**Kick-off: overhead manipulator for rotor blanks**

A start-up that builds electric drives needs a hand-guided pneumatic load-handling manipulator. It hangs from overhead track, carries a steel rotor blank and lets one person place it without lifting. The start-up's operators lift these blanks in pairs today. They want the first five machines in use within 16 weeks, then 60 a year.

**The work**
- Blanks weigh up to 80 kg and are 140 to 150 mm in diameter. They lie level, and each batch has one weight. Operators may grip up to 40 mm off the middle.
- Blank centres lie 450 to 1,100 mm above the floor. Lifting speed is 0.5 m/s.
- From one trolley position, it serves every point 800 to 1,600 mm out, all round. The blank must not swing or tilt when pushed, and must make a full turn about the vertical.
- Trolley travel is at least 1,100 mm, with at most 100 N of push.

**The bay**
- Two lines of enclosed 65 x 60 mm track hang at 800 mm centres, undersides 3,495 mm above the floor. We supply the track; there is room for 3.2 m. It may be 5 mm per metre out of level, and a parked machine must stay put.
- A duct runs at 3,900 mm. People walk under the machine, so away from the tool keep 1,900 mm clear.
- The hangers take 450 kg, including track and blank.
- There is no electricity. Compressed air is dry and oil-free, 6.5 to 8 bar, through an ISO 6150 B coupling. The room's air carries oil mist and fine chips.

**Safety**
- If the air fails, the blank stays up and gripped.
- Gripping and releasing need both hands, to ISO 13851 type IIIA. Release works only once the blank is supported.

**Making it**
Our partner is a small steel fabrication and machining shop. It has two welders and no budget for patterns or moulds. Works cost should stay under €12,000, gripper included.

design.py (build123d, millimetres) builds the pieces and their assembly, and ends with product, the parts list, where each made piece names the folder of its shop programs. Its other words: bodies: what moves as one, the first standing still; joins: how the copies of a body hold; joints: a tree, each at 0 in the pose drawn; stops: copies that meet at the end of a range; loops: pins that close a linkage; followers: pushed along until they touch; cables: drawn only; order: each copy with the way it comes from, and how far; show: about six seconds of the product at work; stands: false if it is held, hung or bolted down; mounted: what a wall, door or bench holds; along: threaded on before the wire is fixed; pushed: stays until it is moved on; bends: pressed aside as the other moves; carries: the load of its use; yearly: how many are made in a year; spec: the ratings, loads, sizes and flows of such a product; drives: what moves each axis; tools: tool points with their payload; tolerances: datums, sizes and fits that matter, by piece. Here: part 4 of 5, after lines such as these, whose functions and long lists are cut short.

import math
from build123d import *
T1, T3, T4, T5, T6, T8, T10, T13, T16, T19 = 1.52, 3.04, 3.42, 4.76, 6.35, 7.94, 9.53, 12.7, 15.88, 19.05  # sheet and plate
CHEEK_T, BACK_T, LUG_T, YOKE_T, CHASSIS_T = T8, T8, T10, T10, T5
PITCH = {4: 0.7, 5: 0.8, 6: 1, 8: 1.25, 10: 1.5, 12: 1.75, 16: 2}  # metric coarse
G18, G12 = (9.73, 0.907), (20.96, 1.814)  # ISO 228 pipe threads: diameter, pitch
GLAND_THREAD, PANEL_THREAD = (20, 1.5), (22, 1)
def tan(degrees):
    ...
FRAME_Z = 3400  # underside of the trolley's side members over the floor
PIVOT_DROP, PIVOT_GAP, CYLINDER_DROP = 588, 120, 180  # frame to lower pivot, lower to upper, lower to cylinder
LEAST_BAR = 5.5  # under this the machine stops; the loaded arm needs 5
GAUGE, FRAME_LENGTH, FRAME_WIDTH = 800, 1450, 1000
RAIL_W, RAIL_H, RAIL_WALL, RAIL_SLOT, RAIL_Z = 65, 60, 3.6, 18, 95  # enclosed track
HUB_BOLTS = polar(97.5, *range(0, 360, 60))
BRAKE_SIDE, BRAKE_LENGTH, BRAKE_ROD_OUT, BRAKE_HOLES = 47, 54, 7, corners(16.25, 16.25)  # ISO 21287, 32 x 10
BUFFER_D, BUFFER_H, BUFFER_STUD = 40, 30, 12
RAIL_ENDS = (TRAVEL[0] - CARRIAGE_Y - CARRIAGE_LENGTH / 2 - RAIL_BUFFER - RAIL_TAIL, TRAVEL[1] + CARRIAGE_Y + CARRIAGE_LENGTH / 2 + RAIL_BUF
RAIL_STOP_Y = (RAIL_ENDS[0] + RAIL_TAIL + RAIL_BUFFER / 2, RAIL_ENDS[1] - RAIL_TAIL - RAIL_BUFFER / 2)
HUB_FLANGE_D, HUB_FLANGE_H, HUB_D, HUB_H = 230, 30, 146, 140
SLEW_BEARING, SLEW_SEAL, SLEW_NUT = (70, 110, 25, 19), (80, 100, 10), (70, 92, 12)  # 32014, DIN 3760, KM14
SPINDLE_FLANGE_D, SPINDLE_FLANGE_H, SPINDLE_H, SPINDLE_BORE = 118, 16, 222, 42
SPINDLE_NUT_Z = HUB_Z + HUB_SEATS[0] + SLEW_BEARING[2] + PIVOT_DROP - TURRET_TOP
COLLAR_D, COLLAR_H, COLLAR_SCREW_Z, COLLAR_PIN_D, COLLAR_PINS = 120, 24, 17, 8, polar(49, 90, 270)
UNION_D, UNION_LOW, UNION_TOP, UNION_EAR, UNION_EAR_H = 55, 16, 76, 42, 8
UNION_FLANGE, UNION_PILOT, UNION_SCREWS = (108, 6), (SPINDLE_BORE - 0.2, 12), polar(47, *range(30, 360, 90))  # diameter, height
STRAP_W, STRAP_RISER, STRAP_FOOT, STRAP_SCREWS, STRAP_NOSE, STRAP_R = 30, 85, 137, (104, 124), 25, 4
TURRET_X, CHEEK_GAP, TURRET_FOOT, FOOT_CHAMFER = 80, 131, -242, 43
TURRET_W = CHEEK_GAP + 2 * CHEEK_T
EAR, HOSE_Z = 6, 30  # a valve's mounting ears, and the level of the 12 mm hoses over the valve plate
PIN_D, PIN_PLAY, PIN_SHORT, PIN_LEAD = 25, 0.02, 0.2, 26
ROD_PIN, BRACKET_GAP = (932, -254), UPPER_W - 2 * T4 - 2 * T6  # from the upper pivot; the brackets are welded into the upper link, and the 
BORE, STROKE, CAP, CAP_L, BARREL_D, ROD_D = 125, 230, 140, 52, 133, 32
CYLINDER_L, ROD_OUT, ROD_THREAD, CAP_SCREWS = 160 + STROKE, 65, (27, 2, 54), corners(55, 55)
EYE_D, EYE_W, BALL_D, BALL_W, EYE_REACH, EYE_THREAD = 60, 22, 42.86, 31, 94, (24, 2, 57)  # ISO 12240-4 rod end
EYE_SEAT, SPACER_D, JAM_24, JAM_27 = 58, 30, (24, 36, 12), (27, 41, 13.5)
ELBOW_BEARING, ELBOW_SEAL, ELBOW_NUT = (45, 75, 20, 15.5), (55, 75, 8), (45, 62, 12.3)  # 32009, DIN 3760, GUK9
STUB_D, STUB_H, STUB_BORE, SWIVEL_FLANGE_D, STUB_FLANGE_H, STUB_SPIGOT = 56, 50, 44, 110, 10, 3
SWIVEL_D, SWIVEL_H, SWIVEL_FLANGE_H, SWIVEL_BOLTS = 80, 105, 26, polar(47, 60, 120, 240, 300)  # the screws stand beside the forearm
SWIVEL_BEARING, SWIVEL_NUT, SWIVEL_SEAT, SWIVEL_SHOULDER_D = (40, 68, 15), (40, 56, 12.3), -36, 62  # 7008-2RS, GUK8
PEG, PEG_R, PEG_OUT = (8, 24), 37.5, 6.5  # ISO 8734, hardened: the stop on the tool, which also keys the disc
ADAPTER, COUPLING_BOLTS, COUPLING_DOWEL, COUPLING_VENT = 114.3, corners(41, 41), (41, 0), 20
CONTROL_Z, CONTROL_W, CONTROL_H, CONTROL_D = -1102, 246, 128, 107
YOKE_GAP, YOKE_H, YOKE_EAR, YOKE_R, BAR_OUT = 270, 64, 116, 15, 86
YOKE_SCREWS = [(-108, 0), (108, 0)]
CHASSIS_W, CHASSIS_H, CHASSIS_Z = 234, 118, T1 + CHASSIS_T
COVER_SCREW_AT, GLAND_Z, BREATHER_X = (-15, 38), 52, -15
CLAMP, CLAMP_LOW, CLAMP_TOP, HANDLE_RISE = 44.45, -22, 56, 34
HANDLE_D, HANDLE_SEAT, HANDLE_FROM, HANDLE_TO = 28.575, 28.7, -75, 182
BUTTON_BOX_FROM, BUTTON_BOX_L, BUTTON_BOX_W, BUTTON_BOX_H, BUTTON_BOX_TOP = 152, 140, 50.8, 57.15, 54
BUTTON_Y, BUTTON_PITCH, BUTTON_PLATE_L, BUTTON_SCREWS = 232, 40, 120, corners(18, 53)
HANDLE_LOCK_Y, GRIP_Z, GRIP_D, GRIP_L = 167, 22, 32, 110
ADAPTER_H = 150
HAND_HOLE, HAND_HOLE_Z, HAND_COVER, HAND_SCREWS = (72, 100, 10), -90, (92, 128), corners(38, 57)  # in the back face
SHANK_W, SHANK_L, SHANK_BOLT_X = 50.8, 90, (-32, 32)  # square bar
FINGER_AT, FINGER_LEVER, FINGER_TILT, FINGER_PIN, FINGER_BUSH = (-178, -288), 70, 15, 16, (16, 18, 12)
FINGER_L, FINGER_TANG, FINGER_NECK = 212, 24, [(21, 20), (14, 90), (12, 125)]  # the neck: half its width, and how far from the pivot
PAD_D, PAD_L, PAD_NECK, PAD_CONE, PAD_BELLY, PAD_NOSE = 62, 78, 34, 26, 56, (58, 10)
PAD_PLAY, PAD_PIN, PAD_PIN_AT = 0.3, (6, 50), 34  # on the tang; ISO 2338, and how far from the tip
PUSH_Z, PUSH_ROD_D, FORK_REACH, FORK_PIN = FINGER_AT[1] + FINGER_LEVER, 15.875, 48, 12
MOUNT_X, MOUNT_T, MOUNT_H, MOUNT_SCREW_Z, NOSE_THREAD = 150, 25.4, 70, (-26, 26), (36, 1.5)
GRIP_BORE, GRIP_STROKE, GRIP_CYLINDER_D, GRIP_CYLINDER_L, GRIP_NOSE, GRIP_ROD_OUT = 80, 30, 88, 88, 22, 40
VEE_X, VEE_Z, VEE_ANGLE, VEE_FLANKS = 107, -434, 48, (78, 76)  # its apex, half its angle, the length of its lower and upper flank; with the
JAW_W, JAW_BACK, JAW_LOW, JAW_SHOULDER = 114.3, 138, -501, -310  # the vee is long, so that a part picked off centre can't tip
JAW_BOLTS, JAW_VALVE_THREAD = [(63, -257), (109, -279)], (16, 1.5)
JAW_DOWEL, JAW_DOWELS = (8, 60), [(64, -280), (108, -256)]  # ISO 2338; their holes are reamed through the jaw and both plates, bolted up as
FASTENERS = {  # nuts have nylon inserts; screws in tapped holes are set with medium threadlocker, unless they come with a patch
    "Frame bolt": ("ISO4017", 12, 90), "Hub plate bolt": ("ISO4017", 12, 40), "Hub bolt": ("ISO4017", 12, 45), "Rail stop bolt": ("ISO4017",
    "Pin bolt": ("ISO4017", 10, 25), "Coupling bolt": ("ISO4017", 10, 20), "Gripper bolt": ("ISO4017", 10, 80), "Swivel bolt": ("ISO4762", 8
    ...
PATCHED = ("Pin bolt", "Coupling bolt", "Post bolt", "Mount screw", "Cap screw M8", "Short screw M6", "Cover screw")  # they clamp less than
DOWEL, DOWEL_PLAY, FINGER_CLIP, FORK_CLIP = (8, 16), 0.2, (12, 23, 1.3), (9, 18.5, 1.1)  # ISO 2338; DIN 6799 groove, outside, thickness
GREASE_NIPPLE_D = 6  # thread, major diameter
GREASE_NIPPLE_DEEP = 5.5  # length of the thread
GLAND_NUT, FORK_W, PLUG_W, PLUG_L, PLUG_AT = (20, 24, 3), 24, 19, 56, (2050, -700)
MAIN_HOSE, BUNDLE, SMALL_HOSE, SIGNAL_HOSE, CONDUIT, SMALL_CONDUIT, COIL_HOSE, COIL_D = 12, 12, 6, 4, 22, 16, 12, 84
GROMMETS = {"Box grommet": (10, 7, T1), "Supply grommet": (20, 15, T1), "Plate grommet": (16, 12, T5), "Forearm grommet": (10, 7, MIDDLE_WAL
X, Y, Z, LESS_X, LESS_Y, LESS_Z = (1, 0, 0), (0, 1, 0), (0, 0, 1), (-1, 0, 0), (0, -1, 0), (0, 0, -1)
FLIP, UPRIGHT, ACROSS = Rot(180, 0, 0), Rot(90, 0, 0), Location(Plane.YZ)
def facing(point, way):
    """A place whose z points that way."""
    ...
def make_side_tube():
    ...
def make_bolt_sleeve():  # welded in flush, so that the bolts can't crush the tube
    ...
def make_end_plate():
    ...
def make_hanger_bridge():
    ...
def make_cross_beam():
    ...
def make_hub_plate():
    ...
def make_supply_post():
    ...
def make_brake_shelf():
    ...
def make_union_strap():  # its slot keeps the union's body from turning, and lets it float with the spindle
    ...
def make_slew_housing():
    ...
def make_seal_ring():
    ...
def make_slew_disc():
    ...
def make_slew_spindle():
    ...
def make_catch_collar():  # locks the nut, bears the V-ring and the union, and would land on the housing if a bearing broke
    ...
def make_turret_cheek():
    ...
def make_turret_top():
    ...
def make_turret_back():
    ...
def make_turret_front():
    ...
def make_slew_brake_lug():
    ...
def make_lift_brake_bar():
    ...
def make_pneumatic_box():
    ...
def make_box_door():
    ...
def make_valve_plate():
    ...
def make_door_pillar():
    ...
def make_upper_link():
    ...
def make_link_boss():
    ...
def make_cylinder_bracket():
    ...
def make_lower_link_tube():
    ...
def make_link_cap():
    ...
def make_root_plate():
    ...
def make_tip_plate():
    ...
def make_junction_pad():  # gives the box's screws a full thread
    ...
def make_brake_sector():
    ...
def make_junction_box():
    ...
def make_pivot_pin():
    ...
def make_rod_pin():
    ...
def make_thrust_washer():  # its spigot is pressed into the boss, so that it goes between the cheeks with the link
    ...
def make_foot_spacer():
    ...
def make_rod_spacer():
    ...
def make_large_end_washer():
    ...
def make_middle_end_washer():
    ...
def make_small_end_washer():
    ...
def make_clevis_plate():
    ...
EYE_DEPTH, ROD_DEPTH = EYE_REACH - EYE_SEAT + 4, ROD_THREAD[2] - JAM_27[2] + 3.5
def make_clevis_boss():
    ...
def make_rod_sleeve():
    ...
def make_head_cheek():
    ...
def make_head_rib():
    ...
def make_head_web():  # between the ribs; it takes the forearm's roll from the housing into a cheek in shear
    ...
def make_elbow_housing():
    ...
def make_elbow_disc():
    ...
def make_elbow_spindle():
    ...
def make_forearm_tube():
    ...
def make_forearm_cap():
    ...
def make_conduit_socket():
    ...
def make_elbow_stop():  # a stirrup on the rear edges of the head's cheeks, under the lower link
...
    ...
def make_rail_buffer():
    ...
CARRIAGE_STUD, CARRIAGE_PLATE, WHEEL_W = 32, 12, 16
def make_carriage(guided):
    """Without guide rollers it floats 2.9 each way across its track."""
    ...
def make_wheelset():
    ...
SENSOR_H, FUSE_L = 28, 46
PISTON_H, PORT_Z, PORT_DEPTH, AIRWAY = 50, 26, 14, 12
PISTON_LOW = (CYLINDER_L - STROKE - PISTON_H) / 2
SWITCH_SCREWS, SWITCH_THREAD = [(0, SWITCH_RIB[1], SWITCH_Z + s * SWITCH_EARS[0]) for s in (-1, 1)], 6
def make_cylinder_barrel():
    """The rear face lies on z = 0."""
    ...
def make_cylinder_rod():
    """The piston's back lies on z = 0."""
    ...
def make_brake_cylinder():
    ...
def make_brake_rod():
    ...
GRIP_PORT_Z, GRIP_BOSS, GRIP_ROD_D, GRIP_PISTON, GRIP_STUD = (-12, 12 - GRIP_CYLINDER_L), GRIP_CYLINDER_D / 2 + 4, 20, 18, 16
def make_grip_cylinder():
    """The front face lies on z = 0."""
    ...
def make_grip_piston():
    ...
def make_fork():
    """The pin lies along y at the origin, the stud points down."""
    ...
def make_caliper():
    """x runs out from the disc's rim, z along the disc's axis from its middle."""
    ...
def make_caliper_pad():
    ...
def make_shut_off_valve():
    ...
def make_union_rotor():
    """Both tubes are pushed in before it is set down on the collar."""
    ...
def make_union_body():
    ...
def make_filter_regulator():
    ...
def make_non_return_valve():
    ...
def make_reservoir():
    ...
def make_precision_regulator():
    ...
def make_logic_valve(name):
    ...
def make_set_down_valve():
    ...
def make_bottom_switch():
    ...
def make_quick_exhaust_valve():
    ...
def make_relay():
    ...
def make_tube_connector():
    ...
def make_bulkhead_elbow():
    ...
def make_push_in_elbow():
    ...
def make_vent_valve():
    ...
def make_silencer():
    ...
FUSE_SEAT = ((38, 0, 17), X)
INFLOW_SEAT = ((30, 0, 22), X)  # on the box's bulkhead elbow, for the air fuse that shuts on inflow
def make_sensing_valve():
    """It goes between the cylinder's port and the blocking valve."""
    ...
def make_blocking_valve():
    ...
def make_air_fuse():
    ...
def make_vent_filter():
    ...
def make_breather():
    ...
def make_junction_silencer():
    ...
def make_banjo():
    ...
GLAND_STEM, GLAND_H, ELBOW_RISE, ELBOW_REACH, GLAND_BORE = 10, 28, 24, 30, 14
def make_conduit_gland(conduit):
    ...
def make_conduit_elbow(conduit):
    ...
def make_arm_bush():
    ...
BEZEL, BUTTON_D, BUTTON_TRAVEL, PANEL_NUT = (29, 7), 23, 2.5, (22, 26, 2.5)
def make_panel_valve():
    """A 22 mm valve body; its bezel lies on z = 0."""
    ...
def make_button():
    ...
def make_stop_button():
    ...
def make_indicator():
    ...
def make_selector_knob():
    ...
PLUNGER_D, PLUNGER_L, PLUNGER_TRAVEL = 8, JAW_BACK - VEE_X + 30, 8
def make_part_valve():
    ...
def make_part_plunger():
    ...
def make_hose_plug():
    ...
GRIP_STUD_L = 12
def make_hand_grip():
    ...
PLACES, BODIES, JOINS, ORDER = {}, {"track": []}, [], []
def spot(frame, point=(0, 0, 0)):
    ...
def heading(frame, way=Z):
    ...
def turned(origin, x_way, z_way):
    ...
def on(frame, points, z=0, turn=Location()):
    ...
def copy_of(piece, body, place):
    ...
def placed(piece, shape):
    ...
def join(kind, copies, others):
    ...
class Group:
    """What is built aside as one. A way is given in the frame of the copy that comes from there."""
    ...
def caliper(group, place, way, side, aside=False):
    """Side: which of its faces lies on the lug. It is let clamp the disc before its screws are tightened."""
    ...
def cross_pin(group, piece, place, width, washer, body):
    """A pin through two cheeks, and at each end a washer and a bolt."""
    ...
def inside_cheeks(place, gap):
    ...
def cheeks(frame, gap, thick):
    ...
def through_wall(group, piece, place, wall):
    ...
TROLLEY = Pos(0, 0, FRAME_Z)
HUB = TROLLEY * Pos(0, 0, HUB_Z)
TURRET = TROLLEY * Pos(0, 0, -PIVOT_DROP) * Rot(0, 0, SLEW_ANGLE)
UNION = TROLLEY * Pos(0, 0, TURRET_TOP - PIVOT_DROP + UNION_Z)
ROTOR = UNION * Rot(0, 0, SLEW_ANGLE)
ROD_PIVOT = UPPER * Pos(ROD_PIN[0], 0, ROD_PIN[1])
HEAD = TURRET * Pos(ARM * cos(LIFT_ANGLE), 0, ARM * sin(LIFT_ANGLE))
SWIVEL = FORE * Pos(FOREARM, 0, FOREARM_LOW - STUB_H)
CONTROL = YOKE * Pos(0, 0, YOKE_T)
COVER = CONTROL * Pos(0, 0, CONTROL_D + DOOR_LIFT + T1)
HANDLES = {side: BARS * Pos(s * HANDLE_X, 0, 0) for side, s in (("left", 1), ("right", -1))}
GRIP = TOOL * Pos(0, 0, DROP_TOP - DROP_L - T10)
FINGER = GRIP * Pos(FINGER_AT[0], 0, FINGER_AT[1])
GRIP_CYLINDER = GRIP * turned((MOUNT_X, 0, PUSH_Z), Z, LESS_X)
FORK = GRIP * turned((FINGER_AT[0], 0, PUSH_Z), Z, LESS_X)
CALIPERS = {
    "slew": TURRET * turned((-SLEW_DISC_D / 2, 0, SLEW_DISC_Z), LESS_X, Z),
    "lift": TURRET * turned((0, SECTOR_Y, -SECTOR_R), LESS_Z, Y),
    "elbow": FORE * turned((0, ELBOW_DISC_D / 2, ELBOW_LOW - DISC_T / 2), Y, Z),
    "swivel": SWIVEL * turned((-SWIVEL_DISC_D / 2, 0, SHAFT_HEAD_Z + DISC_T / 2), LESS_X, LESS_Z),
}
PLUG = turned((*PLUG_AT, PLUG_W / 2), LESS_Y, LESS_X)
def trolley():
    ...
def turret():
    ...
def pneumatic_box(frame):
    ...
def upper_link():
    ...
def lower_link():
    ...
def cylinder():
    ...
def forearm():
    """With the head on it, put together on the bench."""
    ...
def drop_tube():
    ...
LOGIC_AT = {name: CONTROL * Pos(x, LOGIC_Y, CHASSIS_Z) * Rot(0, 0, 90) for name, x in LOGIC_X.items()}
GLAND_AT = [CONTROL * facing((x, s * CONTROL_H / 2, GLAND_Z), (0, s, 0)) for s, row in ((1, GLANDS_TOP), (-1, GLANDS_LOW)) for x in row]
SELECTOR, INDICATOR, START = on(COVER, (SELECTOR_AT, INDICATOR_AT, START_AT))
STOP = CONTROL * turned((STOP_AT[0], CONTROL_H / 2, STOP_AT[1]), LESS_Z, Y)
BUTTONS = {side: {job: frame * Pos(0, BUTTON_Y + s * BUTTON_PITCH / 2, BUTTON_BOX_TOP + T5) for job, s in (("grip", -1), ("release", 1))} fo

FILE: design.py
def controls(frame):
    """The valves and glands are in the box, and are piped and set with the cover off."""
    frame.put("Control box", CONTROL, travel=YOKE_EAR)
    chassis = Group("control chassis", "tool")
    chassis.put("Control chassis", CONTROL * Pos(0, 0, T1))
    chassis.put("Cover pillar", CONTROL * Pos(*COVER_SCREW_AT, CHASSIS_Z))
    chassis.screw("Pillar screw", CONTROL * Pos(*COVER_SCREW_AT, T1) * FLIP)
    for piece, place in LOGIC_AT.items():
        chassis.put(piece, place)
    chassis.screw("Valve screw", *on(CONTROL, LOGIC_SCREWS, CHASSIS_Z + EAR))
    frame.add([chassis], heading(CONTROL), CONTROL_D + 10)
    frame.screw("Cap screw M6", *on(CONTROL, YOKE_SCREWS, CHASSIS_Z))
    for k, place in enumerate(GLAND_AT):
        through_wall(frame, "Small conduit gland" if k else "Conduit gland", place, T1)
    through_wall(frame, "Breather", CONTROL * facing((BREATHER_X, CONTROL_H / 2, GLAND_Z), Y), T1)
    frame.unit([("Stop valve", "tool", STOP), ("Stop button", "stop button", STOP)], heading(STOP), 40)
    frame.put("Panel nut", STOP * Pos(0, 0, -T1) * FLIP, travel=30)
    cover = Group("control cover", "tool")
    cover.put("Control cover", COVER * FLIP)
    cover.unit([("Selector", "tool", SELECTOR), ("Selector knob", "balance selector", SELECTOR)], heading(COVER), 40)
    cover.unit([("Start valve", "tool", START), ("Start button", "start button", START)], heading(COVER), 40)
    cover.put("Indicator", INDICATOR)
    cover.put("Panel nut", *[place * Pos(0, 0, -T1) * FLIP for place in (SELECTOR, START, INDICATOR)], travel=30)
    frame.add([cover], heading(COVER), 40)
    frame.screw("Short screw M6", COVER * Pos(*COVER_SCREW_AT, 0))


def handle(frame, side, outward):
    place, arm = HANDLES[side], Group(side + " handle", "tool")
    along = place * turned((0, 0, HANDLE_RISE), LESS_X, Y)
    tube = arm.put("Handle arm", along, travel=200, weld=arm.put("Handle clamp", place))
    arm.put("Arm bush", along * Pos(0, 0, HANDLE_FROM) * FLIP, travel=20, press=tube)
    arm.put("Button box", place, way=Y)
    arm.screw("Handle screw", place * Pos(0, HANDLE_LOCK_Y, BUTTON_BOX_LOW) * FLIP)
    arm.put("Hand grip", place * facing((outward * BUTTON_BOX_W / 2, BUTTON_Y, GRIP_Z), (outward, 0, 0)))
    arm.screw("Blanking screw", place * facing((-outward * BUTTON_BOX_W / 2, BUTTON_Y, GRIP_Z), (-outward, 0, 0)))
    plate, buttons = place * Pos(0, BUTTON_Y, BUTTON_BOX_TOP), Group(side + " buttons", "tool")
    buttons.put("Button plate", plate)
    for job, seat in BUTTONS[side].items():
        buttons.unit([("Button valve", "tool", seat), ("Button", f"{side} {job} button", seat)], heading(seat), 40)
    arm.add([buttons], heading(plate), 40)  # with its tubes pushed in; their slack slides back into the arm
    arm.screw("Plate screw", *on(plate, BUTTON_SCREWS, T5))
    frame.add([arm], heading(place, (outward, 0, 0)), 80)
    frame.screw("Clamp screw", place * Pos(0, 0, CLAMP_LOW) * FLIP)


ADAPTER_AT = {name: GRIP * turned(point, way, out) for (name, (point, out)), way in zip(ADAPTER_PORTS.items(), (Z, X, LESS_Y, Y))}
GRIP_PORTS = [GRIP_CYLINDER * turned((GRIP_BOSS, 0, z), LESS_Y, X) for z in GRIP_PORT_Z]

PART_VALVE = GRIP * turned((JAW_BACK, 0, VEE_Z), Y, X)


def finger():
    lever, tip = Group("finger", "finger"), FINGER * Rot(0, 180 - FINGER_TILT, 0) * Pos(0, 0, FINGER_L)
    hub = lever.put("Finger lever", FINGER * Pos(0, T13 / 2, 0) * UPRIGHT)
    lever.put("Finger bush", FINGER * Pos(0, FINGER_BUSH[2] / 2, 0) * UPRIGHT, press=hub)
    lever.put("Finger pad", tip * Pos(0, 0, -PAD_L), travel=90)
    lever.put("Pad pin", tip * Pos(0, PAD_PIN[1] / 2, -PAD_PIN_AT) * UPRIGHT, travel=PAD_D, press=hub)
    return lever


def grip_drive():
    drive = Group("grip drive", "tool")
    drive.put("Cylinder mount", GRIP * Pos(MOUNT_X - MOUNT_T / 2, 0, PUSH_Z))
    drive.unit([("Grip cylinder", "tool", GRIP_CYLINDER), ("Grip piston", "grip rod", GRIP_CYLINDER)], heading(GRIP, X), 70)
    drive.put("Branch banjo", GRIP_PORTS[0])
    drive.put("Piloted check valve", GRIP_PORTS[1])
    drive.put("Push rod", GRIP_CYLINDER * Pos(0, 0, GRIP_ROD_OUT), body="grip rod")
    drive.put("Fork", FORK, body="grip rod")
    drive.add([finger()], heading(GRIP, LESS_X), 60)
    pin_head = FORK * facing((0, -FORK_W / 2, 0), LESS_Y)
    drive.put("Fork pin", pin_head, body="grip rod")
    drive.put("Fork clip", pin_head * Pos(0, 0, -FORK_W - 0.22) * FLIP, way=LESS_X, travel=20, body="grip rod")
    return drive


def gripper():
    frame = Group("gripper", "tool")
    tube = frame.put("Adapter tube", GRIP)
    top = frame.put("Adapter top", GRIP * Pos(0, 0, -T10), weld=tube)
    floor = Group("adapter bottom", "tool")
    bottom = floor.put("Adapter bottom", GRIP * Pos(0, 0, -T10 - ADAPTER_H - T6))
    floor.put("Tool shank", GRIP * Pos(0, 0, SHANK_Z) * ACROSS, way=LESS_Y, weld=bottom)
    frame.add([floor], LESS_Z, 40)
    join("weld", bottom, tube)
    frame.put("Dowel", GRIP * Pos(*COUPLING_DOWEL, -DOWEL[1] / 2), press=top)
    frame.put("Small conduit elbow", ADAPTER_AT["conduit"])
    frame.put("Push-in elbow", ADAPTER_AT["open"], ADAPTER_AT["part"])
    frame.put("Branch banjo", ADAPTER_AT["close"])
    back = GRIP * turned((0, ADAPTER / 2, HAND_HOLE_Z), LESS_X, Y)
    frame.put("Adapter cover", back)
    frame.screw("Cover screw", *on(back, HAND_SCREWS, T1))
    near, far = cheeks(GRIP, SHANK_W, T6)
    frame.put("Gripper plate", far, way=LESS_Z)
    jaw = Group("jaw", "tool")
    jaw.put("Jaw dowel", *on(GRIP * UPRIGHT, JAW_DOWELS, -JAW_DOWEL[1] / 2), travel=JAW_DOWEL[1] + 10, press=jaw.put("Fixed jaw", GRIP * UPRIGHT))
    frame.add([jaw], heading(GRIP, LESS_Y), 60)
    frame.add([grip_drive()], heading(GRIP, LESS_Y), 120)
    frame.put("Finger spacer", *inside_cheeks(FINGER, SHANK_W), way=LESS_X)
    frame.put("Gripper plate", near)
    outside = SHANK_W / 2 + T6
    frame.screw("Gripper bolt", *[GRIP * facing((x, -outside, z), LESS_Y) for x, z in GRIPPER_BOLTS])
    frame.put("Gripper nut", *[GRIP * facing((x, outside, z), Y) for x, z in GRIPPER_BOLTS], travel=25)
    frame.screw("Mount screw", *[GRIP * facing((x, s * outside, z), (0, s, 0)) for x, z in MOUNT_SCREWS for s in (-1, 1)])
    pin_head = FINGER * facing((0, -outside, 0), LESS_Y)
    frame.put("Finger pin", pin_head, travel=80)
    frame.put("Finger clip", pin_head * Pos(0, 0, -2 * outside - 0.22) * FLIP, way=LESS_X, travel=25)
    frame.unit([("Part valve", "tool", PART_VALVE), ("Part plunger", "plunger", PART_VALVE)], heading(PART_VALVE), PLUNGER_L + 10)
    return frame


def machine():
    """It is put together on trestles, and run into its rails last."""
    frame, forward = Group("machine", "turret"), heading(TURRET, X)
    frame.add([trolley()], Z, 100)
    frame.add([turret()], LESS_Z, 80)
    for x, y in HUB_BOLTS:  # between the flange and the brake disc
        frame.reach_in("Hub bolt", HUB * Pos(x, y, -HUB_FLANGE_H) * FLIP, FASTENERS["Hub bolt"][-1] + 8, heading(HUB, (x, y, 0)), body="trolley")
    frame.unit([("Union rotor", "turret", ROTOR), ("Union body", "trolley", UNION)], Z)
    frame.screw("Cap screw M6", *on(ROTOR, UNION_SCREWS, UNION_FLANGE[1]))
    ear, strap = UNION * Pos(0, UNION_EAR, UNION_TOP), HUB * Pos(0, 0, T16) * Rot(0, 0, 90)
    frame.screw("Long screw M8", ear, body="trolley")  # its head is the peg in the strap's slot
    frame.put("Lock nut M8", ear * Pos(0, 0, -UNION_EAR_H) * FLIP, travel=18, body="trolley")
    frame.put("Union strap", strap, body="trolley")
    frame.screw("Cap screw M8", *[strap * Pos(x, 0, T3) for x in STRAP_SCREWS], body="trolley")
    caliper(frame, CALIPERS["slew"], X, -1)
    pneumatic_box(frame)

    frame.add([lower_link(), upper_link()], forward, 200)
    for z in (0, PIVOT_GAP):
        cross_pin(frame, "Pivot pin", TURRET * Pos(0, 0, z), TURRET_W, "Large end washer", "turret")
    frame.add([forearm()], LESS_Z, 260)
    for z, washer in ((0, "Small end washer"), (PIVOT_GAP, "Large end washer")):
        cross_pin(frame, "Pivot pin", HEAD * Pos(0, 0, z), TURRET_W, washer, "head")
    frame.add([cylinder()], LESS_Z, 150)
    foot_pivot = TURRET * Pos(0, 0, -CYLINDER_DROP)
    for spacer, piece, place, gap, wall, washer, body in (("Foot spacer", "Pivot pin", foot_pivot, CHEEK_GAP, CHEEK_T, "Middle end washer", "turret"), ("Rod spacer", "Rod pin", ROD_PIVOT, BRACKET_GAP, T6, "Small end washer", "upper link")):
        frame.step([copy_of(spacer, body, seat) for seat in inside_cheeks(place, gap - PIN_SHORT)], LESS_Z, 100)  # held in line by a short dummy pin, which the pin pushes out
        cross_pin(frame, piece, place, gap + 2 * wall, washer, body)

    frame.body = "forearm"
    frame.add([drop_tube()], LESS_Z, 40)
    frame.from_beside("Swivel bolt", SWIVEL, SWIVEL_BOLTS, STUB_FLANGE_H)
    caliper(frame, CALIPERS["swivel"], X, -1)

    frame.body = "tool"
    frame.add([gripper()], LESS_Z, 40)
    frame.from_beside("Coupling bolt", GRIP, COUPLING_BOLTS, T10)
    controls(frame)
    handle(frame, "left", 1)
    handle(frame, "right", -1)

    frame.body = "track"
    rails = [TROLLEY * turned((s * GAUGE / 2, 0, RAIL_Z + RAIL_H / 2), LESS_X, Y) for s in (-1, 1)]
    frame.put("Rail", *rails, way=LESS_Z, travel=RAIL_ENDS[1] + FRAME_LENGTH / 2 + 50)
    for y, way in zip(RAIL_STOP_Y, (LESS_Z, Z)):
        frame.put("Rail buffer", *[rail * Pos(0, 0, y) for rail in rails], way=way)
        frame.screw("Rail stop bolt", *[rail * facing((RAIL_W / 2, 0, y), X) for rail in rails])
        frame.put("Frame nut", *[rail * facing((-RAIL_W / 2, 0, y), LESS_X) for rail in rails], travel=30)
    frame.put("Hose plug", PLUG, way=Y)
    ORDER.extend(frame.steps)


machine()

if __name__ == "__main__":
    assembly = Compound(children=[
        *placed("Rail", make_rail()),  # Rail
        *placed("Hub plate", make_hub_plate()),  # Hub plate
        *placed("Cross beam", make_cross_beam()),  # Cross beam
        *placed("Hub plate bolt", make_fastener("Hub plate bolt")),  # Hub plate bolt
        *placed("Frame nut", make_fastener("Frame nut")),  # Frame nut
        *placed("Side tube", make_side_tube()),  # Side tube
        *placed("Bolt sleeve", make_bolt_sleeve()),  # Bolt sleeve
        *placed("End plate", make_end_plate()),  # End plate
        *placed("Brake shelf", make_brake_shelf()),  # Brake shelf
        *placed("Frame bolt", make_fastener("Frame bolt")),  # Frame bolt
        *placed("Hanger bridge", make_hanger_bridge()),  # Hanger bridge
        *placed("Carriage", make_carriage(guided=True)),  # Carriage
        *placed("Wheelset", make_wheelset()),  # Wheelset
        *placed("Free carriage", make_carriage(guided=False)),  # Free carriage
        *placed("Free wheelset", make_wheelset()),  # Free wheelset
        *placed("Carriage nut", make_fastener("Carriage nut")),  # Carriage nut
        *placed("Brake cylinder", make_brake_cylinder()),  # Brake cylinder
        *placed("Brake rod", make_brake_rod()),  # Brake rod
        *placed("Cap screw M6", make_fastener("Cap screw M6")),  # Cap screw M6
        *placed("Rubber buffer", make_rubber_buffer()),  # Rubber buffer
        *placed("Supply post", make_supply_post()),  # Supply post
        *placed("Post bolt", make_fastener("Post bolt")),  # Post bolt
        *placed("Shut-off valve", make_shut_off_valve()),  # Shut-off valve
        *placed("Slew housing", make_slew_housing()),  # Slew housing
        *placed("Hub bolt", make_fastener("Hub bolt")),  # Hub bolt
        *placed("Grease nipple", make_grease_nipple_nipple()),  # Grease nipple
        *placed("Slew bearing cup", make_taper_cup(SLEW_BEARING)),  # Slew bearing cup
        *placed("Slew bearing cone", make_taper_cone(SLEW_BEARING)),  # Slew bearing cone
        *placed("Seal ring", make_seal_ring()),  # Seal ring
        *placed("Slew seal", make_shaft_seal(*SLEW_SEAL)),  # Slew seal
        *placed("Slew disc", make_slew_disc()),  # Slew disc
        *placed("Rail buffer", make_rail_buffer()),  # Rail buffer
        *placed("Rail stop bolt", make_fastener("Rail stop bolt")),  # Rail stop bolt
        *placed("Turret cheek", make_turret_cheek()),  # Turret cheek
        *placed("Lift brake bar", make_lift_brake_bar()),  # Lift brake bar
        *placed("Turret top", make_turret_top()),  # Turret top
        *placed("Turret back", make_turret_back()),  # Turret back
        *placed("Turret front", make_turret_front()),  # Turret front
        *placed("Slew brake lug", make_slew_brake_lug()),  # Slew brake lug
        *placed("Slew spindle", make_slew_spindle()),  # Slew spindle
        *placed("Spindle screw", make_fastener("Spindle screw")),  # Spindle screw
        *placed("Brake caliper", make_caliper()),  # Brake caliper
        *placed("Caliper pad", make_caliper_pad()),  # Caliper pad
        *placed("Long screw M6", make_fastener("Long screw M6")),  # Long screw M6
        *placed("Slew nut", make_bearing_nut(*SLEW_NUT)),  # Slew nut
        *placed("Catch collar", make_catch_collar()),  # Catch collar
        *placed("V-ring", make_v_ring()),  # V-ring
        *placed("Collar screw", make_fastener("Collar screw")),  # Collar screw
        *placed("Union rotor", make_union_rotor()),  # Union rotor
        *placed("Union body", make_union_body()),  # Union body
        *placed("Union strap", make_union_strap()),  # Union strap
        *placed("Cap screw M8", make_fastener("Cap screw M8")),  # Cap screw M8
        *placed("Long screw M8", make_fastener("Long screw M8")),  # Long screw M8
        *placed("Lock nut M8", make_fastener("Lock nut M8")),  # Lock nut M8
        *placed("Pneumatic box", make_pneumatic_box()),  # Pneumatic box
        *placed("Valve plate", make_valve_plate()),  # Valve plate
        *placed("Plate grommet", make_grommet("Plate grommet")),  # Plate grommet
        *placed("Door pillar", make_door_pillar()),  # Door pillar
        *placed("Pillar screw", make_fastener("Pillar screw")),  # Pillar screw
        *placed("Supply grommet", make_grommet("Supply grommet")),  # Supply grommet
        *placed("Box grommet", make_grommet("Box grommet")),  # Box grommet
        *placed("Bulkhead elbow", make_bulkhead_elbow()),  # Bulkhead elbow
        *placed("Gland nut", make_thin_nut(*GLAND_NUT)),  # Gland nut
        *placed("Vent valve", make_vent_valve()),  # Vent valve
        *placed("Silencer", make_silencer()),  # Silencer
        *placed("Filter regulator", make_filter_regulator()),  # Filter regulator
        *placed("Non-return valve", make_non_return_valve()),  # Non-return valve
        *placed("Reservoir", make_reservoir()),  # Reservoir
        *placed("Precision regulator", make_precision_regulator()),  # Precision regulator
        *placed("Selector valve", make_logic_valve("Selector valve")),  # Selector valve
        *placed("Brake manifold", make_logic_valve("Brake manifold")),  # Brake manifold
        *placed("Minimum pressure valve", make_logic_valve("Minimum pressure valve")),  # Minimum pressure valve
        *placed("Relay", make_relay()),  # Relay
        *placed("Set-down valve", make_set_down_valve()),  # Set-down valve
        *placed("Tube connector", make_tube_connector()),  # Tube connector
        *placed("Valve screw", make_fastener("Valve screw")),  # Valve screw
        *placed("Box door", make_box_door()),  # Box door
        *placed("Short screw M6", make_fastener("Short screw M6")),  # Short screw M6
        *placed("Lower link tube", make_lower_link_tube()),  # Lower link tube
        *placed("Link cap", make_link_cap()),  # Link cap
        *placed("Root plate", make_root_plate()),  # Root plate
        *placed("Tip plate", make_tip_plate()),  # Tip plate
        *placed("Junction pad", make_junction_pad()),  # Junction pad
        *placed("Link boss", make_link_boss()),  # Link boss
        *placed("Needle bearing cup", make_needle_cup()),  # Needle bearing cup
        *placed("Needle bearing cage", make_needle_cage()),  # Needle bearing cage
        *placed("Brake sector", make_brake_sector()),  # Brake sector
        *placed("Junction box", make_junction_box()),  # Junction box
        *placed("Junction screw", make_fastener("Junction screw")),  # Junction screw
        *placed("Conduit elbow", make_conduit_elbow(CONDUIT)),  # Conduit elbow
        *placed("Quick exhaust valve", make_quick_exhaust_valve()),  # Quick exhaust valve
        *placed("Junction silencer", make_junction_silencer()),  # Junction silencer
        *placed("Upper link", make_upper_link()),  # Upper link
        *placed("Cylinder bracket", make_cylinder_bracket()),  # Cylinder bracket
        *placed("Thrust washer", make_thrust_washer()),  # Thrust washer
        *placed("Pivot pin", make_pivot_pin()),  # Pivot pin
        *placed("Large end washer", make_large_end_washer()),  # Large end washer
        *placed("Pin bolt", make_fastener("Pin bolt")),  # Pin bolt
        *placed("Elbow housing", make_elbow_housing()),  # Elbow housing
        *placed("Head rib", make_head_rib()),  # Head rib
        *placed("Head cheek", make_head_cheek()),  # Head cheek
        *placed("Head web", make_head_web()),  # Head web
        *placed("Elbow bearing cup", make_taper_cup(ELBOW_BEARING)),  # Elbow bearing cup
        *placed("Elbow bearing cone", make_taper_cone(ELBOW_BEARING)),  # Elbow bearing cone
        *placed("Elbow seal", make_shaft_seal(*ELBOW_SEAL)),  # Elbow seal
        *placed("Elbow disc", make_elbow_disc()),  # Elbow disc
        *placed("Elbow block", make_elbow_block()),  # Elbow block
        *placed("Elbow disc screw", make_fastener("Elbow disc screw")),  # Elbow disc screw
        *placed("Small end washer", make_small_end_washer()),  # Small end washer
        *placed("Clevis plate", make_clevis_plate()),  # Clevis plate
        *placed("Clevis boss", make_clevis_boss()),  # Clevis boss
        *placed("Cylinder barrel", make_cylinder_barrel()),  # Cylinder barrel
        *placed("Cylinder rod", make_cylinder_rod()),  # Cylinder rod
        *placed("Clevis screw", make_fastener("Clevis screw")),  # Clevis screw
        *placed("Sensing valve", make_sensing_valve()),  # Sensing valve
        *placed("Blocking valve", make_blocking_valve()),  # Blocking valve
        *placed("Air fuse", make_air_fuse()),  # Air fuse
        *placed("Bottom switch", make_bottom_switch()),  # Bottom switch
        *placed("Vent filter", make_vent_filter()),  # Vent filter
        *placed("Rod nut", make_thin_nut(*JAM_27)),  # Rod nut
        *placed("Rod sleeve", make_rod_sleeve()),  # Rod sleeve
        *placed("Rod end", make_rod_end_body()),  # Rod end
        *placed("Rod end ball", make_rod_end_ball()),  # Rod end ball
        *placed("Eye nut", make_thin_nut(*JAM_24)),  # Eye nut
        *placed("Foot spacer", make_foot_spacer()),  # Foot spacer
        *placed("Middle end washer", make_middle_end_washer()),  # Middle end washer
        *placed("Rod spacer", make_rod_spacer()),  # Rod spacer
        *placed("Rod pin", make_rod_pin()),  # Rod pin
        *placed("Forearm tube", make_forearm_tube()),  # Forearm tube
        *placed("Forearm cap", make_forearm_cap()),  # Forearm cap
        *placed("Conduit socket", make_conduit_socket()),  # Conduit socket
        *placed("Swivel gland", make_conduit_gland(CONDUIT)),  # Swivel gland
        *placed("Elbow stop", make_elbow_stop()),  # Elbow stop
        *placed("Elbow spindle", make_elbow_spindle()),  # Elbow spindle
        *placed("Elbow brake lug", make_elbow_brake_lug()),  # Elbow brake lug
        *placed("Swivel stub", make_swivel_stub()),  # Swivel stub
        *placed("Forearm grommet", make_grommet("Forearm grommet")),  # Forearm grommet
        *placed("Elbow nut", make_bearing_nut(*ELBOW_NUT)),  # Elbow nut
        *placed("End cap", make_end_cap()),  # End cap
        *placed("Drop tube", make_drop_tube()),  # Drop tube
        *placed("Swivel shaft", make_swivel_shaft()),  # Swivel shaft
        *placed("Tool flange", make_tool_flange()),  # Tool flange
        *placed("Handle yoke", make_handle_yoke()),  # Handle yoke
        *placed("Handle bar", make_handle_bar()),  # Handle bar
        *placed("Stop peg", make_dowel(*PEG)),  # Stop peg
        *placed("Swivel disc", make_swivel_disc()),  # Swivel disc
        *placed("Swivel stop", make_swivel_stop()),  # Swivel stop
        *placed("Swivel disc screw", make_fastener("Swivel disc screw")),  # Swivel disc screw
        *placed("Stop ring", make_stop_ring()),  # Stop ring
        *placed("Swivel housing", make_swivel_housing()),  # Swivel housing
        *placed("Swivel brake lug", make_swivel_brake_lug()),  # Swivel brake lug
        *placed("Swivel bearing outer ring", make_ball_bearing_ring(outer=True)),  # Swivel bearing outer ring
        *placed("Swivel bearing inner ring", make_ball_bearing_ring(outer=False)),  # Swivel bearing inner ring
        *placed("Swivel spacer", make_swivel_spacer()),  # Swivel spacer
        *placed("Swivel nut", make_bearing_nut(*SWIVEL_NUT)),  # Swivel nut
        *placed("Swivel bolt", make_fastener("Swivel bolt")),  # Swivel bolt
        *placed("Adapter tube", make_adapter_tube()),  # Adapter tube
        *placed("Adapter top", make_adapter_top()),  # Adapter top
        *placed("Adapter bottom", make_adapter_bottom()),  # Adapter bottom
        *placed("Tool shank", make_tool_shank()),  # Tool shank
        *placed("Dowel", make_dowel(*DOWEL)),  # Dowel
        *placed("Small conduit elbow", make_conduit_elbow(SMALL_CONDUIT)),  # Small conduit elbow
        *placed("Push-in elbow", make_push_in_elbow()),  # Push-in elbow
        *placed("Branch banjo", make_banjo()),  # Branch banjo
        *placed("Adapter cover", make_adapter_cover()),  # Adapter cover
        *placed("Gripper plate", make_gripper_plate()),  # Gripper plate
        *placed("Fixed jaw", make_fixed_jaw()),  # Fixed jaw
        *placed("Jaw dowel", make_dowel(*JAW_DOWEL)),  # Jaw dowel
        *placed("Cylinder mount", make_cylinder_mount()),  # Cylinder mount
        *placed("Grip cylinder", make_grip_cylinder()),  # Grip cylinder
        *placed("Grip piston", make_grip_piston()),  # Grip piston
        *placed("Piloted check valve", make_banjo()),  # Piloted check valve
        *placed("Push rod", make_push_rod()),  # Push rod
        *placed("Fork", make_fork()),  # Fork
        *placed("Finger lever", make_finger_lever()),  # Finger lever
        *placed("Finger bush", make_finger_bush()),  # Finger bush
        *placed("Finger pad", make_finger_pad()),  # Finger pad
        *placed("Pad pin", make_dowel(*PAD_PIN)),  # Pad pin
        *placed("Fork pin", make_clevis_pin(FORK_PIN, FORK_W, FORK_CLIP)),  # Fork pin
        *placed("Fork clip", make_e_clip(*FORK_CLIP)),  # Fork clip
        *placed("Finger spacer", make_finger_spacer()),  # Finger spacer
        *placed("Gripper bolt", make_fastener("Gripper bolt")),  # Gripper bolt
        *placed("Gripper nut", make_fastener("Gripper nut")),  # Gripper nut
        *placed("Mount screw", make_fastener("Mount screw")),  # Mount screw
        *placed("Finger pin", make_clevis_pin(FINGER_PIN, SHANK_W + 2 * T6, FINGER_CLIP)),  # Finger pin
        *placed("Finger clip", make_e_clip(*FINGER_CLIP)),  # Finger clip
        *placed("Part valve", make_part_valve()),  # Part valve
        *placed("Part plunger", make_part_plunger()),  # Part plunger
        *placed("Coupling bolt", make_fastener("Coupling bolt")),  # Coupling bolt
        *placed("Control box", make_control_box()),  # Control box
        *placed("Control chassis", make_control_chassis()),  # Control chassis
        *placed("Cover pillar", make_cover_pillar()),  # Cover pillar
        *placed("Shuttle valve", make_logic_valve("Shuttle valve")),  # Shuttle valve
        *placed("Run valve", make_logic_valve("Run valve")),  # Run valve
        *placed("Grip timer", make_logic_valve("Grip timer")),  # Grip timer
        *placed("Impulse valve", make_logic_valve("Impulse valve")),  # Impulse valve
        *placed("Release timer", make_logic_valve("Release timer")),  # Release timer
        *placed("Release block", make_logic_valve("Release block")),  # Release block
        *placed("Grip block", make_logic_valve("Grip block")),  # Grip block
        *placed("Manifold", make_logic_valve("Manifold")),  # Manifold
        *placed("Control cover", make_control_cover()),  # Control cover
        *placed("Conduit gland", make_conduit_gland(CONDUIT)),  # Conduit gland
        *placed("Small conduit gland", make_conduit_gland(SMALL_CONDUIT)),  # Small conduit gland
        *placed("Breather", make_breather()),  # Breather
        *placed("Stop valve", make_panel_valve()),  # Stop valve
        *placed("Stop button", make_stop_button()),  # Stop button
        *placed("Start valve", make_panel_valve()),  # Start valve
        *placed("Start button", make_button()),  # Start button
        *placed("Selector", make_panel_valve()),  # Selector
        *placed("Selector knob", make_selector_knob()),  # Selector knob
        *placed("Indicator", make_indicator()),  # Indicator
        *placed("Panel nut", make_thin_nut(*PANEL_NUT)),  # Panel nut
        *placed("Cover screw", make_fastener("Cover screw")),  # Cover screw
        *placed("Handle clamp", make_handle_clamp()),  # Handle clamp
        *placed("Handle arm", make_handle_arm()),  # Handle arm
        *placed("Arm bush", make_arm_bush()),  # Arm bush
        *placed("Button box", make_button_box()),  # Button box
        *placed("Handle screw", make_fastener("Handle screw")),  # Handle screw
        *placed("Hand grip", make_hand_grip()),  # Hand grip
        *placed("Blanking screw", make_fastener("Blanking screw")),  # Blanking screw
        *placed("Button plate", make_button_plate()),  # Button plate
        *placed("Plate screw", make_fastener("Plate screw")),  # Plate screw
        *placed("Button valve", make_panel_valve()),  # Button valve
        *placed("Button", make_button()),  # Button
        *placed("Clamp screw", make_fastener("Clamp screw")),  # Clamp screw
        *placed("Hose plug", make_hose_plug()),  # Hose plug
    ])


# ================================================================ product
YELLOW, PALE, ZINC, BLACK, BRIGHT = "#f2b20a paint", "#e8e8e4 paint", "zinc steel", "blackened steel", "ground steel"
S355, S235, DC01, ALUMINIUM = "structural steel S355", "mild steel S235", "steel DC01", "aluminium 6061-T6"
MADE = {
    (S355, YELLOW): ["Side tube", "Bolt sleeve", "End plate", "Hanger bridge", "Cross beam", "Hub plate", "Supply post", "Brake shelf", "Slew housing", "Seal ring", "Turret cheek", "Turret top", "Turret back", "Turret front",
                     "Slew brake lug", "Lift brake bar", "Link boss", "Cylinder bracket", "Lower link tube", "Link cap", "Root plate", "Tip plate", "Junction pad", "Clevis plate", "Clevis boss", "Rod sleeve", "Head cheek",
                     "Head rib", "Head web", "Elbow housing", "Elbow spindle", "Forearm tube", "Forearm cap", "Conduit socket", "Elbow stop", "Elbow block", "Elbow brake lug", "Swivel stub", "Drop tube", "Tool flange",
                     "Handle clamp", "Handle arm", "Adapter top", "Adapter tube", "Adapter bottom", "Tool shank"],
    (S355, BLACK): ["Slew disc", "Brake sector", "Elbow disc", "Catch collar", "Swivel housing", "Swivel brake lug", "Swivel disc", "Swivel stop", "Stop ring", "Gripper plate", "Cylinder mount", "Finger lever", "Finger spacer", "Small end washer"],
    (S355, ZINC): ["Large end washer", "Middle end washer", "Foot spacer", "Rod spacer", "Push rod"],
    (S235, YELLOW): ["Upper link", "Handle yoke"],
    (S235, ZINC): ["Union strap", "Valve plate", "Door pillar", "Control chassis", "Cover pillar"],
    (DC01, PALE): ["Pneumatic box", "Box door", "Control box", "Control cover"],
    (DC01, YELLOW): ["Adapter cover"],
    (S355, "dark grey paint"): ["Handle bar"],
    (S235, PALE): ["Button plate"],
    ("alloy steel 42CrMo4", BRIGHT): ["Slew spindle"],
    ("alloy steel 42CrMo4", YELLOW): ["Swivel shaft"],
    ("case-hardening steel 16MnCr5", BRIGHT): ["Pivot pin", "Rod pin"],
    ("phosphor bronze", "bronze"): ["Thrust washer"],
    (ALUMINIUM, "aluminium"): ["Junction box", "Fixed jaw"],
    (ALUMINIUM, YELLOW): ["Button box"],
    ("acetal (POM)", "black plastic"): ["Finger pad"],
    (S355, BRIGHT): ["Swivel spacer"],
}


def thread(male, size, start, end):
    diameter, pitch = size if isinstance(size, tuple) else (size, PITCH[size])
    start, end = ((0, 0, p) if isinstance(p, (int, float)) else p for p in (start, end))
    return {"male": male, "d": diameter, "pitch": pitch, "from": list(start), "to": list(end)}


def bought(name, material, finish, grams, *threads, **more):
    return {"bought": name, "material": material, "finish": finish, "grams": grams, **({"threads": list(threads)} if threads else {}), **more}


def standard(name):
    code, size, *length = FASTENERS[name]
    return {"bought": f"{code} M{size}" + "".join(f"x{n}" for n in length) + (" with thread lock patch DIN 267-28" if name in PATCHED else "")}


def pair(name, first, second):
    """The fixed and the moving part of one bought unit."""
    return {piece: bought(name, *rest) for piece, *rest in (first, second)}


STEEL, RINGS, RUBBER, NICKEL = ("steel", ZINC), ("bearing steel 100Cr6", BRIGHT), ("rubber NBR", "black rubber"), ("brass", "nickel")
ALLOY, NYLON = ("aluminium", "aluminium"), ("PA6", "black plastic")
M20 = thread(True, GLAND_THREAD, 0, -GLAND_STEM)
PANEL_MOUNT, PORT_STEM = thread(True, PANEL_THREAD, 0, -10), thread(True, G12, 0, 2 - PORT_DEPTH)
PIECES = {name: {"folder": name.lower().replace(" ", "_"), "material": material, "finish": finish} for (material, finish), names in MADE.items() for name in names}
PLANNED = {
    "Clevis boss": [thread(False, EYE_THREAD[:2], 0, EYE_DEPTH)], "Slew spindle": [thread(True, (SLEW_NUT[0], 2), SPINDLE_NUT_Z - 2, SPINDLE_H)], "Catch collar": [thread(False, (SLEW_NUT[0], 2), 0, COLLAR_H)],
}
for name, threads in PLANNED.items():
    PIECES[name]["threads"] = threads
PIECES |= {name: standard(name) for name in FASTENERS}
PIECES |= {name: bought(f"rubber grommet for a {hole} mm hole, {hole} x {bore}, {wall:.1f} mm panel", *RUBBER, round(hole * hole / 200, 1), flexible=True) for name, (hole, bore, wall) in GROMMETS.items()}
PIECES |= {
    "Rail": bought("enclosed steel track 65 x 60, 2900 long", "steel", "#8f1d18 paint", 17400),
    "Rail buffer": bought("rubber end buffer with steel bolt sleeve, for 65 x 60 track", *RUBBER, 130),
    **pair("four-wheel track carriage with guide rollers, M16 stud, sealed ball bearings, 500 kg", ("Carriage", *STEEL, 1050, thread(True, 16, 0, -CARRIAGE_STUD)), ("Wheelset", *STEEL, 480)),
    **pair("four-wheel track carriage without guide rollers, M16 stud, sealed ball bearings, 500 kg", ("Free carriage", *STEEL, 1030, thread(True, 16, 0, -CARRIAGE_STUD)), ("Free wheelset", *STEEL, 480)),
    **pair("brake thruster 32 x 10, spring-applied 250 N, released by 4 bar, inside thread M8", ("Brake cylinder", *ALLOY, 261, *[thread(False, 6, (x, y, 0), (x, y, 12)) for x, y in BRAKE_HOLES]),
           ("Brake rod", "stainless steel", "stainless steel", 45, thread(False, 8, BRAKE_LENGTH + BRAKE_ROD_OUT, BRAKE_LENGTH + BRAKE_ROD_OUT - 14))),
    "Rubber buffer": bought("rubber buffer 40 x 30, stud M8 x 12", *RUBBER, 62, thread(True, 8, 0, -BUFFER_STUD)),
    "Shut-off valve": bought("lockable 3/2 shut-off valve G1/2, 10 bar", *NICKEL, 320, thread(True, G12, 0, -16)),
    **pair("rotary air union, flange-mounted, 2 passages, 12 and 4 mm tube, 10 bar", ("Union rotor", "stainless steel", "stainless steel", 760), ("Union body", *ALLOY, 380)),
    **pair("taper roller bearing 32014, 70 x 110 x 25", ("Slew bearing cup", *RINGS, 250), ("Slew bearing cone", *RINGS, 590)),
    **pair("taper roller bearing 32009, 45 x 75 x 20", ("Elbow bearing cup", *RINGS, 105), ("Elbow bearing cone", *RINGS, 235)),
    **pair("angular contact ball bearing 7008-2RS, 40 x 68 x 15", ("Swivel bearing outer ring", *RINGS, 118), ("Swivel bearing inner ring", *RINGS, 72)),
    **pair("drawn cup needle bearing HK2520-2RS, 25 x 32 x 20", ("Needle bearing cup", *RINGS, 18), ("Needle bearing cage", *RINGS, 15)),
    "Slew seal": bought("rotary shaft seal 80 x 100 x 10, type A, nbr", *RUBBER, 42),
    "Elbow seal": bought("rotary shaft seal 55 x 75 x 8, type A, nbr", *RUBBER, 25),
    "V-ring": bought("V-ring seal VA-120, nbr", *RUBBER, 22),
    "Grease nipple": bought("grease nipple M6, DIN 71412 A, straight", *STEEL, 3.1, thread(True, GREASE_NIPPLE_D, 0, -GREASE_NIPPLE_DEEP)),
    "End cap": bought("rubber-covered bore end cap 75 x 7", *RUBBER, 34),
    "Slew nut": bought("slotted bearing nut KM14, M70 x 2", *STEEL, 250, thread(False, (SLEW_NUT[0], 2), 0, SLEW_NUT[2])),
    "Elbow nut": bought("self-locking slotted bearing nut GUK9, M45 x 1.5", *STEEL, 120, thread(False, (ELBOW_NUT[0], 1.5), 0, ELBOW_NUT[2])),

    "Swivel nut": bought("self-locking slotted bearing nut GUK8, M40 x 1.5", *STEEL, 100, thread(False, (SWIVEL_NUT[0], 1.5), 0, SWIVEL_NUT[2])),
    **pair("disc brake caliper for a 6 mm disc, slotted mount, spring-applied, air-released, 1500 N at the rim", ("Brake caliper", *ALLOY, 690), ("Caliper pad", "friction lining on steel", "dark grey plastic", 5)),
    **pair(f"ISO 15552 air cylinder {BORE} x {STROKE}, low friction, cushioned, magnetic piston, 7363 N at 6 bar",
           ("Cylinder barrel", *ALLOY, 6600, *[thread(False, 12, (x, y, 0), (x, y, 20)) for x, y in CAP_SCREWS], *[thread(False, G12, (0, -CAP / 2, z), (0, PORT_DEPTH - CAP / 2, z)) for z in (PORT_Z, CYLINDER_L - PORT_Z)],
            *[thread(False, 4, (x, y, z), (x, y - SWITCH_THREAD, z)) for x, y, z in SWITCH_SCREWS]),
           ("Cylinder rod", "chromed steel C45", "chrome", 3700, thread(True, ROD_THREAD[:2], CYLINDER_L + ROD_OUT - PISTON_LOW, CYLINDER_L + ROD_OUT - PISTON_LOW + ROD_THREAD[2]))),
    **pair("rod end M24 x 2, male, right-hand, bore 25, 68 kN", ("Rod end", *STEEL, 481, thread(True, EYE_THREAD[:2], -EYE_REACH, EYE_THREAD[2] - EYE_REACH)), ("Rod end ball", "bearing steel", "chrome", 169)),
    "Eye nut": {"bought": "ISO4035 M24x2"},
    "Rod nut": bought("thin hexagon nut M27 x 2, ISO 8675", *STEEL, 90, thread(False, ROD_THREAD[:2], 0, JAM_27[2])),
    "Sensing valve": bought("pressure threshold valve on a G1/2 banjo, opens on falling pressure, adjustable, 4 mm tube, 10 bar", *ALLOY, 140, PORT_STEM, thread(False, G12, SENSOR_H, SENSOR_H - PORT_DEPTH)),
    "Blocking valve": bought("pilot-operated blocking valve G1/2 with manual bleed, 10 bar", *ALLOY, 220, PORT_STEM, thread(False, G12, FUSE_SEAT[0], Vector(FUSE_SEAT[0]) - Vector(X) * PORT_DEPTH)),
    "Air fuse": bought("air fuse (hose rupture valve) G1/2, shuts at 750 l/min from its thread to the hose, with a 12 mm push-in fitting, 10 bar", *ALLOY, 90, PORT_STEM),
    "Bottom switch": bought("pneumatic proximity valve for a magnetic piston, 3/2, normally open, 4 mm tube, 10 bar", *NYLON, 20),
    "Vent filter": bought("exhaust throttle G1/2 with sintered filter, 5 mm orifice", "brass", "brass", 45, thread(True, G12, 0, -GLAND_STEM)),
    "Quick exhaust valve": bought("in-line quick exhaust valve, 4 mm tube, 10 bar", *NYLON, 18),
    "Junction silencer": bought("exhaust silencer G1/2", *ALLOY, 80, thread(True, G12, 0, -9)),
    "Breather": bought("breather plug M20 x 1.5 with sintered filter", *NICKEL, 35, M20),
    "Filter regulator": bought("filter regulator, 40 um, 0.5 to 8 bar, 12 mm tube", *ALLOY, 420),
    "Non-return valve": bought("non-return valve, 12 mm tube, 10 bar", *ALLOY, 130),
    "Reservoir": bought("air reservoir 0.3 l, 16 bar", "stainless steel", "stainless steel", 560),
    "Precision regulator": bought("precision pressure regulator, 0.1 to 8 bar, 4 mm tube", *ALLOY, 190),
    "Relay": bought("pilot-operated high-flow regulator 1:1, with a one-way throttle in its pilot port, 12 mm tube, 10 bar", *ALLOY, 470),
    "Set-down valve": bought("air-piloted 3/2 valve, normally open, with a 1.6 mm exhaust throttle, 12 mm tube, 10 bar", *ALLOY, 210),
    "Tube connector": bought("multi-tube connector, 6 x 4 mm, 10 bar", *NYLON, 70),
    "Selector valve": bought("double-piloted 3/2 impulse valve, detented, 4 mm tube, 10 bar", *ALLOY, 95),
    "Minimum pressure valve": bought(f"pressure sequence valve 3/2, set to {LEAST_BAR} bar, 4 mm tube, 10 bar", *ALLOY, 95),
    "Brake manifold": bought("five-way manifold, 4 mm tube, 10 bar", *ALLOY, 95),
    "Manifold": bought("seven-way manifold, 4 mm tube, 10 bar", *ALLOY, 95),
    "Run valve": bought("air-piloted 3/2 valve, normally shut, spring return, 4 mm tube, 10 bar", *ALLOY, 95),
    "Shuttle valve": bought("shuttle valve, 4 mm tube, 10 bar", *ALLOY, 95),
    "Impulse valve": bought("air-piloted 5/2 impulse valve, 4 mm tube, 10 bar", *ALLOY, 95),
    **{name: bought("pneumatic delay valve, 0.1 to 3 s, 4 mm tube, 10 bar", *ALLOY, 95) for name in ("Grip timer", "Release timer")},
    **{name: bought("pneumatic two-hand control block, ISO 13851 type IIIA, 4 mm tube, 10 bar", *ALLOY, 95) for name in ("Grip block", "Release block")},
    "Bulkhead elbow": bought("bulkhead elbow M20 x 1.5, 12 mm push-in to G1/2 inside thread, 10 bar", *ALLOY, 70, M20, thread(False, G12, INFLOW_SEAT[0], Vector(INFLOW_SEAT[0]) - Vector(X) * PORT_DEPTH)),
    "Vent valve": bought("hand bleed valve M20 x 1.5, 6 mm tube, 10 bar", "brass", "brass", 95, M20),
    "Silencer": bought("exhaust silencer M20 x 1.5, 10 mm tube", *ALLOY, 60, M20),
    "Gland nut": bought("hex lock nut M20x1.5, 24 across flats, 3 high", *NICKEL, 5.3, thread(False, GLAND_THREAD, 0, GLAND_NUT[2])),
    "Panel nut": bought("hex lock nut M22x1, 26 across flats, 2.5 high", *NICKEL, 4.4, thread(False, PANEL_THREAD, 0, PANEL_NUT[2])),
    "Conduit gland": bought("conduit fitting M20 x 1.5, straight, 22 mm conduit", *NYLON, 14, M20),
    "Swivel gland": bought("conduit fitting M20 x 1.5, straight, swivelling, 22 mm conduit", *NYLON, 18, M20),
    "Small conduit gland": bought("conduit fitting M20 x 1.5, straight, 16 mm conduit", *NYLON, 10, M20),
    "Conduit elbow": bought("conduit fitting M20 x 1.5, elbow, 22 mm conduit", *NYLON, 28, M20),
    "Small conduit elbow": bought("conduit fitting M20 x 1.5, elbow, 16 mm conduit", *NYLON, 17, M20),
    "Arm bush": bought("tube end bush for 28.6 x 5 tube, 16 mm conduit", *RUBBER, 5),
    "Hand grip": bought("cylindrical handle 32 x 110, stud M10", "PA6-GF30", "black plastic", 130, thread(True, 10, 0, -GRIP_STUD_L)),
    **pair("push-button 3/2 valve, 22 mm, 4 mm tube, 10 bar", ("Button valve", *NYLON, 28, PANEL_MOUNT), ("Button", *NYLON, 4)),
    **pair("push-button 3/2 valve, green, 22 mm, 4 mm tube, 10 bar", ("Start valve", *NYLON, 28, PANEL_MOUNT), ("Start button", "PA6", "#2f8a3c plastic", 4)),
    **pair("mushroom stop 3/2 valve, latching, normally open, 22 mm, 4 mm tube, 10 bar", ("Stop valve", *NYLON, 28, PANEL_MOUNT), ("Stop button", *NYLON, 10)),
    **pair("selector 3/2 valve, 22 mm, maintained, 4 mm tube, 10 bar", ("Selector", *NYLON, 28, PANEL_MOUNT), ("Selector knob", *NYLON, 10)),
    "Indicator": bought("in-line pneumatic pressure indicator, 22 mm, 4 mm tube", "PA6", "#1c3324 plastic", 28, PANEL_MOUNT),
    "Hose plug": bought("quick coupling plug ISO 6150 B, 12 mm hose", *NICKEL, 60),
    **pair("plunger-operated 3/2 valve M16 x 1.5, 4 mm tube, 10 bar", ("Part valve", *NICKEL, 95, thread(True, JAW_VALVE_THREAD, 0, 4 - JAW_TAP)), ("Part plunger", "stainless steel", "stainless steel", 16)),
    **pair(f"round air cylinder {GRIP_BORE} x {GRIP_STROKE}, double-acting, nose M36 x 1.5, 3016 N at 6 bar",
           ("Grip cylinder", "aluminium", "black paint", 1100, thread(True, NOSE_THREAD, 0, GRIP_NOSE), *[thread(False, G18, (GRIP_BOSS, 0, z), (GRIP_BOSS - 8, 0, z)) for z in GRIP_PORT_Z]),
           ("Grip piston", "stainless steel", "stainless steel", 430, thread(True, 10, GRIP_ROD_OUT, GRIP_ROD_OUT + GRIP_STUD))),
    "Push-in elbow": bought("push-in bulkhead elbow G1/8, 4 mm tube, swivelling, 10 bar", *NICKEL, 13, thread(True, G18, 0, -6)),
    "Branch banjo": bought("banjo fitting G1/8 with branch, 4 mm tube, 10 bar", *NYLON, 22, thread(True, G18, 0, -6)),
    "Piloted check valve": bought("pilot-operated check valve G1/8, 4 mm tube, 10 bar", *NYLON, 30, thread(True, G18, 0, -6)),
    "Fork": bought("fork head 12 x 48, stud M10", *STEEL, 170, thread(True, 10, -FORK_REACH, -FORK_REACH - GRIP_STUD)),
    "Fork pin": bought("clevis pin with groove 12 x 24", *STEEL, 32),
    "Finger pin": bought("clevis pin with groove 16 x 64", *STEEL, 120),
    "Fork clip": {"bought": f"DIN6799 {FORK_CLIP[0]}"},
    "Finger clip": {"bought": f"DIN6799 {FINGER_CLIP[0]}"},
    "Finger bush": bought("wrapped composite bush 16 x 18 x 12", "steel with bronze and PTFE", "bright steel", 5),
    **{name: {"bought": f"ISO2338 {diameter}x{length}"} for name, (diameter, length) in (("Dowel", DOWEL), ("Jaw dowel", JAW_DOWEL), ("Pad pin", PAD_PIN))},
    "Stop peg": bought(f"hardened dowel pin {PEG[0]} m6 x {PEG[1]}, steel, ISO 8734", "steel", BRIGHT, 9.4),
}


# ================================================================ hoses
# There is no electric part. Air, dry and oil-free, 6.5 to 8 bar, about 600 l/min while the arm rises:
#   supply     plug, coiled hose, shut-off valve, rotary union, filter regulator, non-return valve, reservoir; the controls get their
#              air through the minimum pressure valve, which vents them before the reservoir is too low to carry the load
#   lift       reservoir, relay, set-down valve, two air fuses, blocking valve, sensing valve, cylinder (12 mm); the relay copies the
#              pressure of the empty or the loaded precision regulator, as the selector valve passes it, and exhausts through the silencer
#   run        the start button throws the run valve, which holds itself through the shuttle valve; its air opens the blocking valve,
#              lifts the four calipers and the trolley brake, and feeds the handles' buttons
#   stop       the stop button, low supply or a torn run line vents it, helped by the quick exhaust valve: the blocking valve traps the
#              cylinder's air, the springs put the brakes on, and nothing moves again until start is pressed at full pressure
#   overspeed  the air fuse on the cylinder shuts if the lift hose bursts, or if the load sinks faster than 0.65 m/s; the throttle in
#              the rod side's vent brakes a rise to about 1 m/s and loads the top cushion; the air fuse on the box shuts if the load
#              rises faster than 0.65 m/s, and the one-way throttle in the relay's pilot port keeps a grip from shutting it; once the
#              reservoir has run empty, start must wait 10 s after the air is back, until that throttle has let the pressure rise
#   grip       both grip buttons within 0.5 s (grip block) throw the impulse valve shut; the piloted check valve keeps the grip without air
#   load       the shut line goes on through the part valve, the grip timer (1.5 s; the jaws need 0.9), the indicator and the balance
#              selector, and sets the selector valve to loaded; that valve stays there when the signal or the air is lost, and only
#              the jaws' open line resets it
#   set down   both release buttons (release block) throw the set-down valve, which parts the cylinder from the relay and bleeds it: a
#              hanging load sinks at 80 mm/s with its pressure unchanged, and only a load that rests on something lets the pressure fall
#   release    the same signal passes the sensing valve once the cylinder itself is down to empty pressure, the bottom switch unless the
#              piston lies on its end cap, and the release timer (0.3 s), and throws the impulse valve open
#   service    the vent valve drains the reservoir, and the blocking valve's bleed button lets the arm down
#   bundle     six 4 mm lines between the box and the controls: supply, run, set, reset, unload, permit; two more tubes take the run
#              line's air from the junction box to the elbow's and the swivel's calipers
def via(body, frame, *points):
    return [(body, Vector(spot(frame, point))) for point in points]


def leave(body, frame, port, out):
    """From inside a socket straight out to the hose's first corner."""
    mouth, way = Vector(port[0]), Vector(port[1])
    return via(body, frame, mouth - way * 5, mouth + way * out)


def enter(body, frame, port, out):
    return leave(body, frame, port, out)[::-1]


def hose(diameter, points, radius=400, finish="black rubber"):
    """Straight between the points, with each corner rounded as widely as its legs and the radius allow."""
    points = [p for p, q in zip(points, [None] + points) if q is None or (p[1] - q[1]).length > 0.01]
    legs = [b[1] - a[1] for a, b in zip(points, points[1:])]
    ways = [leg.normalized() for leg in legs]
    turns = [0] + [tan(a.get_angle(b) / 2) for a, b in zip(ways, ways[1:])] + [0]
    room = [min(radius, leg.length / max(a + b, 1e-9)) for leg, a, b in zip(legs, turns, turns[1:])]
    path = [(*points[0], ways[0])]
    for k, (body, corner) in enumerate(points[1:-1], 1):
        bend, before, after = min(room[k - 1], room[k]), ways[k - 1], ways[k]
        if turns[k] > 0.01:
            middle = corner + (after - before).normalized() * bend * (math.hypot(1, turns[k]) - 1)
            path += [(body, corner - before * bend * turns[k], before), (body, middle, (before + after).normalized()), (body, corner + after * bend * turns[k], after)]
        else:
            path.append((body, corner, after))
    path.append((*points[-1], ways[-1]))
    path = [p for p, q in zip(path, [None] + path) if q is None or (p[1] - q[1]).length > 1]
    return {"d": diameter, "finish": finish, "through": [[body, [round(v, 2) for v in point], [round(v, 4) for v in way]] for body, point, way in path]}


def arch(body, start, end, level, frame):
    """A signal line between two sockets that face the same way, over the valves at that level of the frame."""
    mouths = [(place, port, level - (frame.inverse() * place * Pos(*port[0])).position.Z) for place, port in (start, end)]
    return hose(SIGNAL_HOSE, leave(body, *mouths[0]) + enter(body, *mouths[1]), 16, "blue rubber")


COIL = [(150, -330, -200), (300, -385, -470), (385, -410, -615), (445, -430, -730), (505, -445, -820), (590, -460, -915), (655, -470, -1005), (715, -480, -1090), (770, -490, -1165), (820, -500, -1240), (870, -510, -1310),
        (925, -520, -1370), (970, -530, -1420), (1010, -540, -1480), (1050, -550, -1530), (1085, -560, -1580)]  # the middle of each turn, from the trolley
COIL_TAIL, COIL_ON_TROLLEY = [((1365, -600, -1812), 8), ((1700, -660, -2500), 9), ((1800, -700, 190 - FRAME_Z), 7)], 3  # to there in so many turns
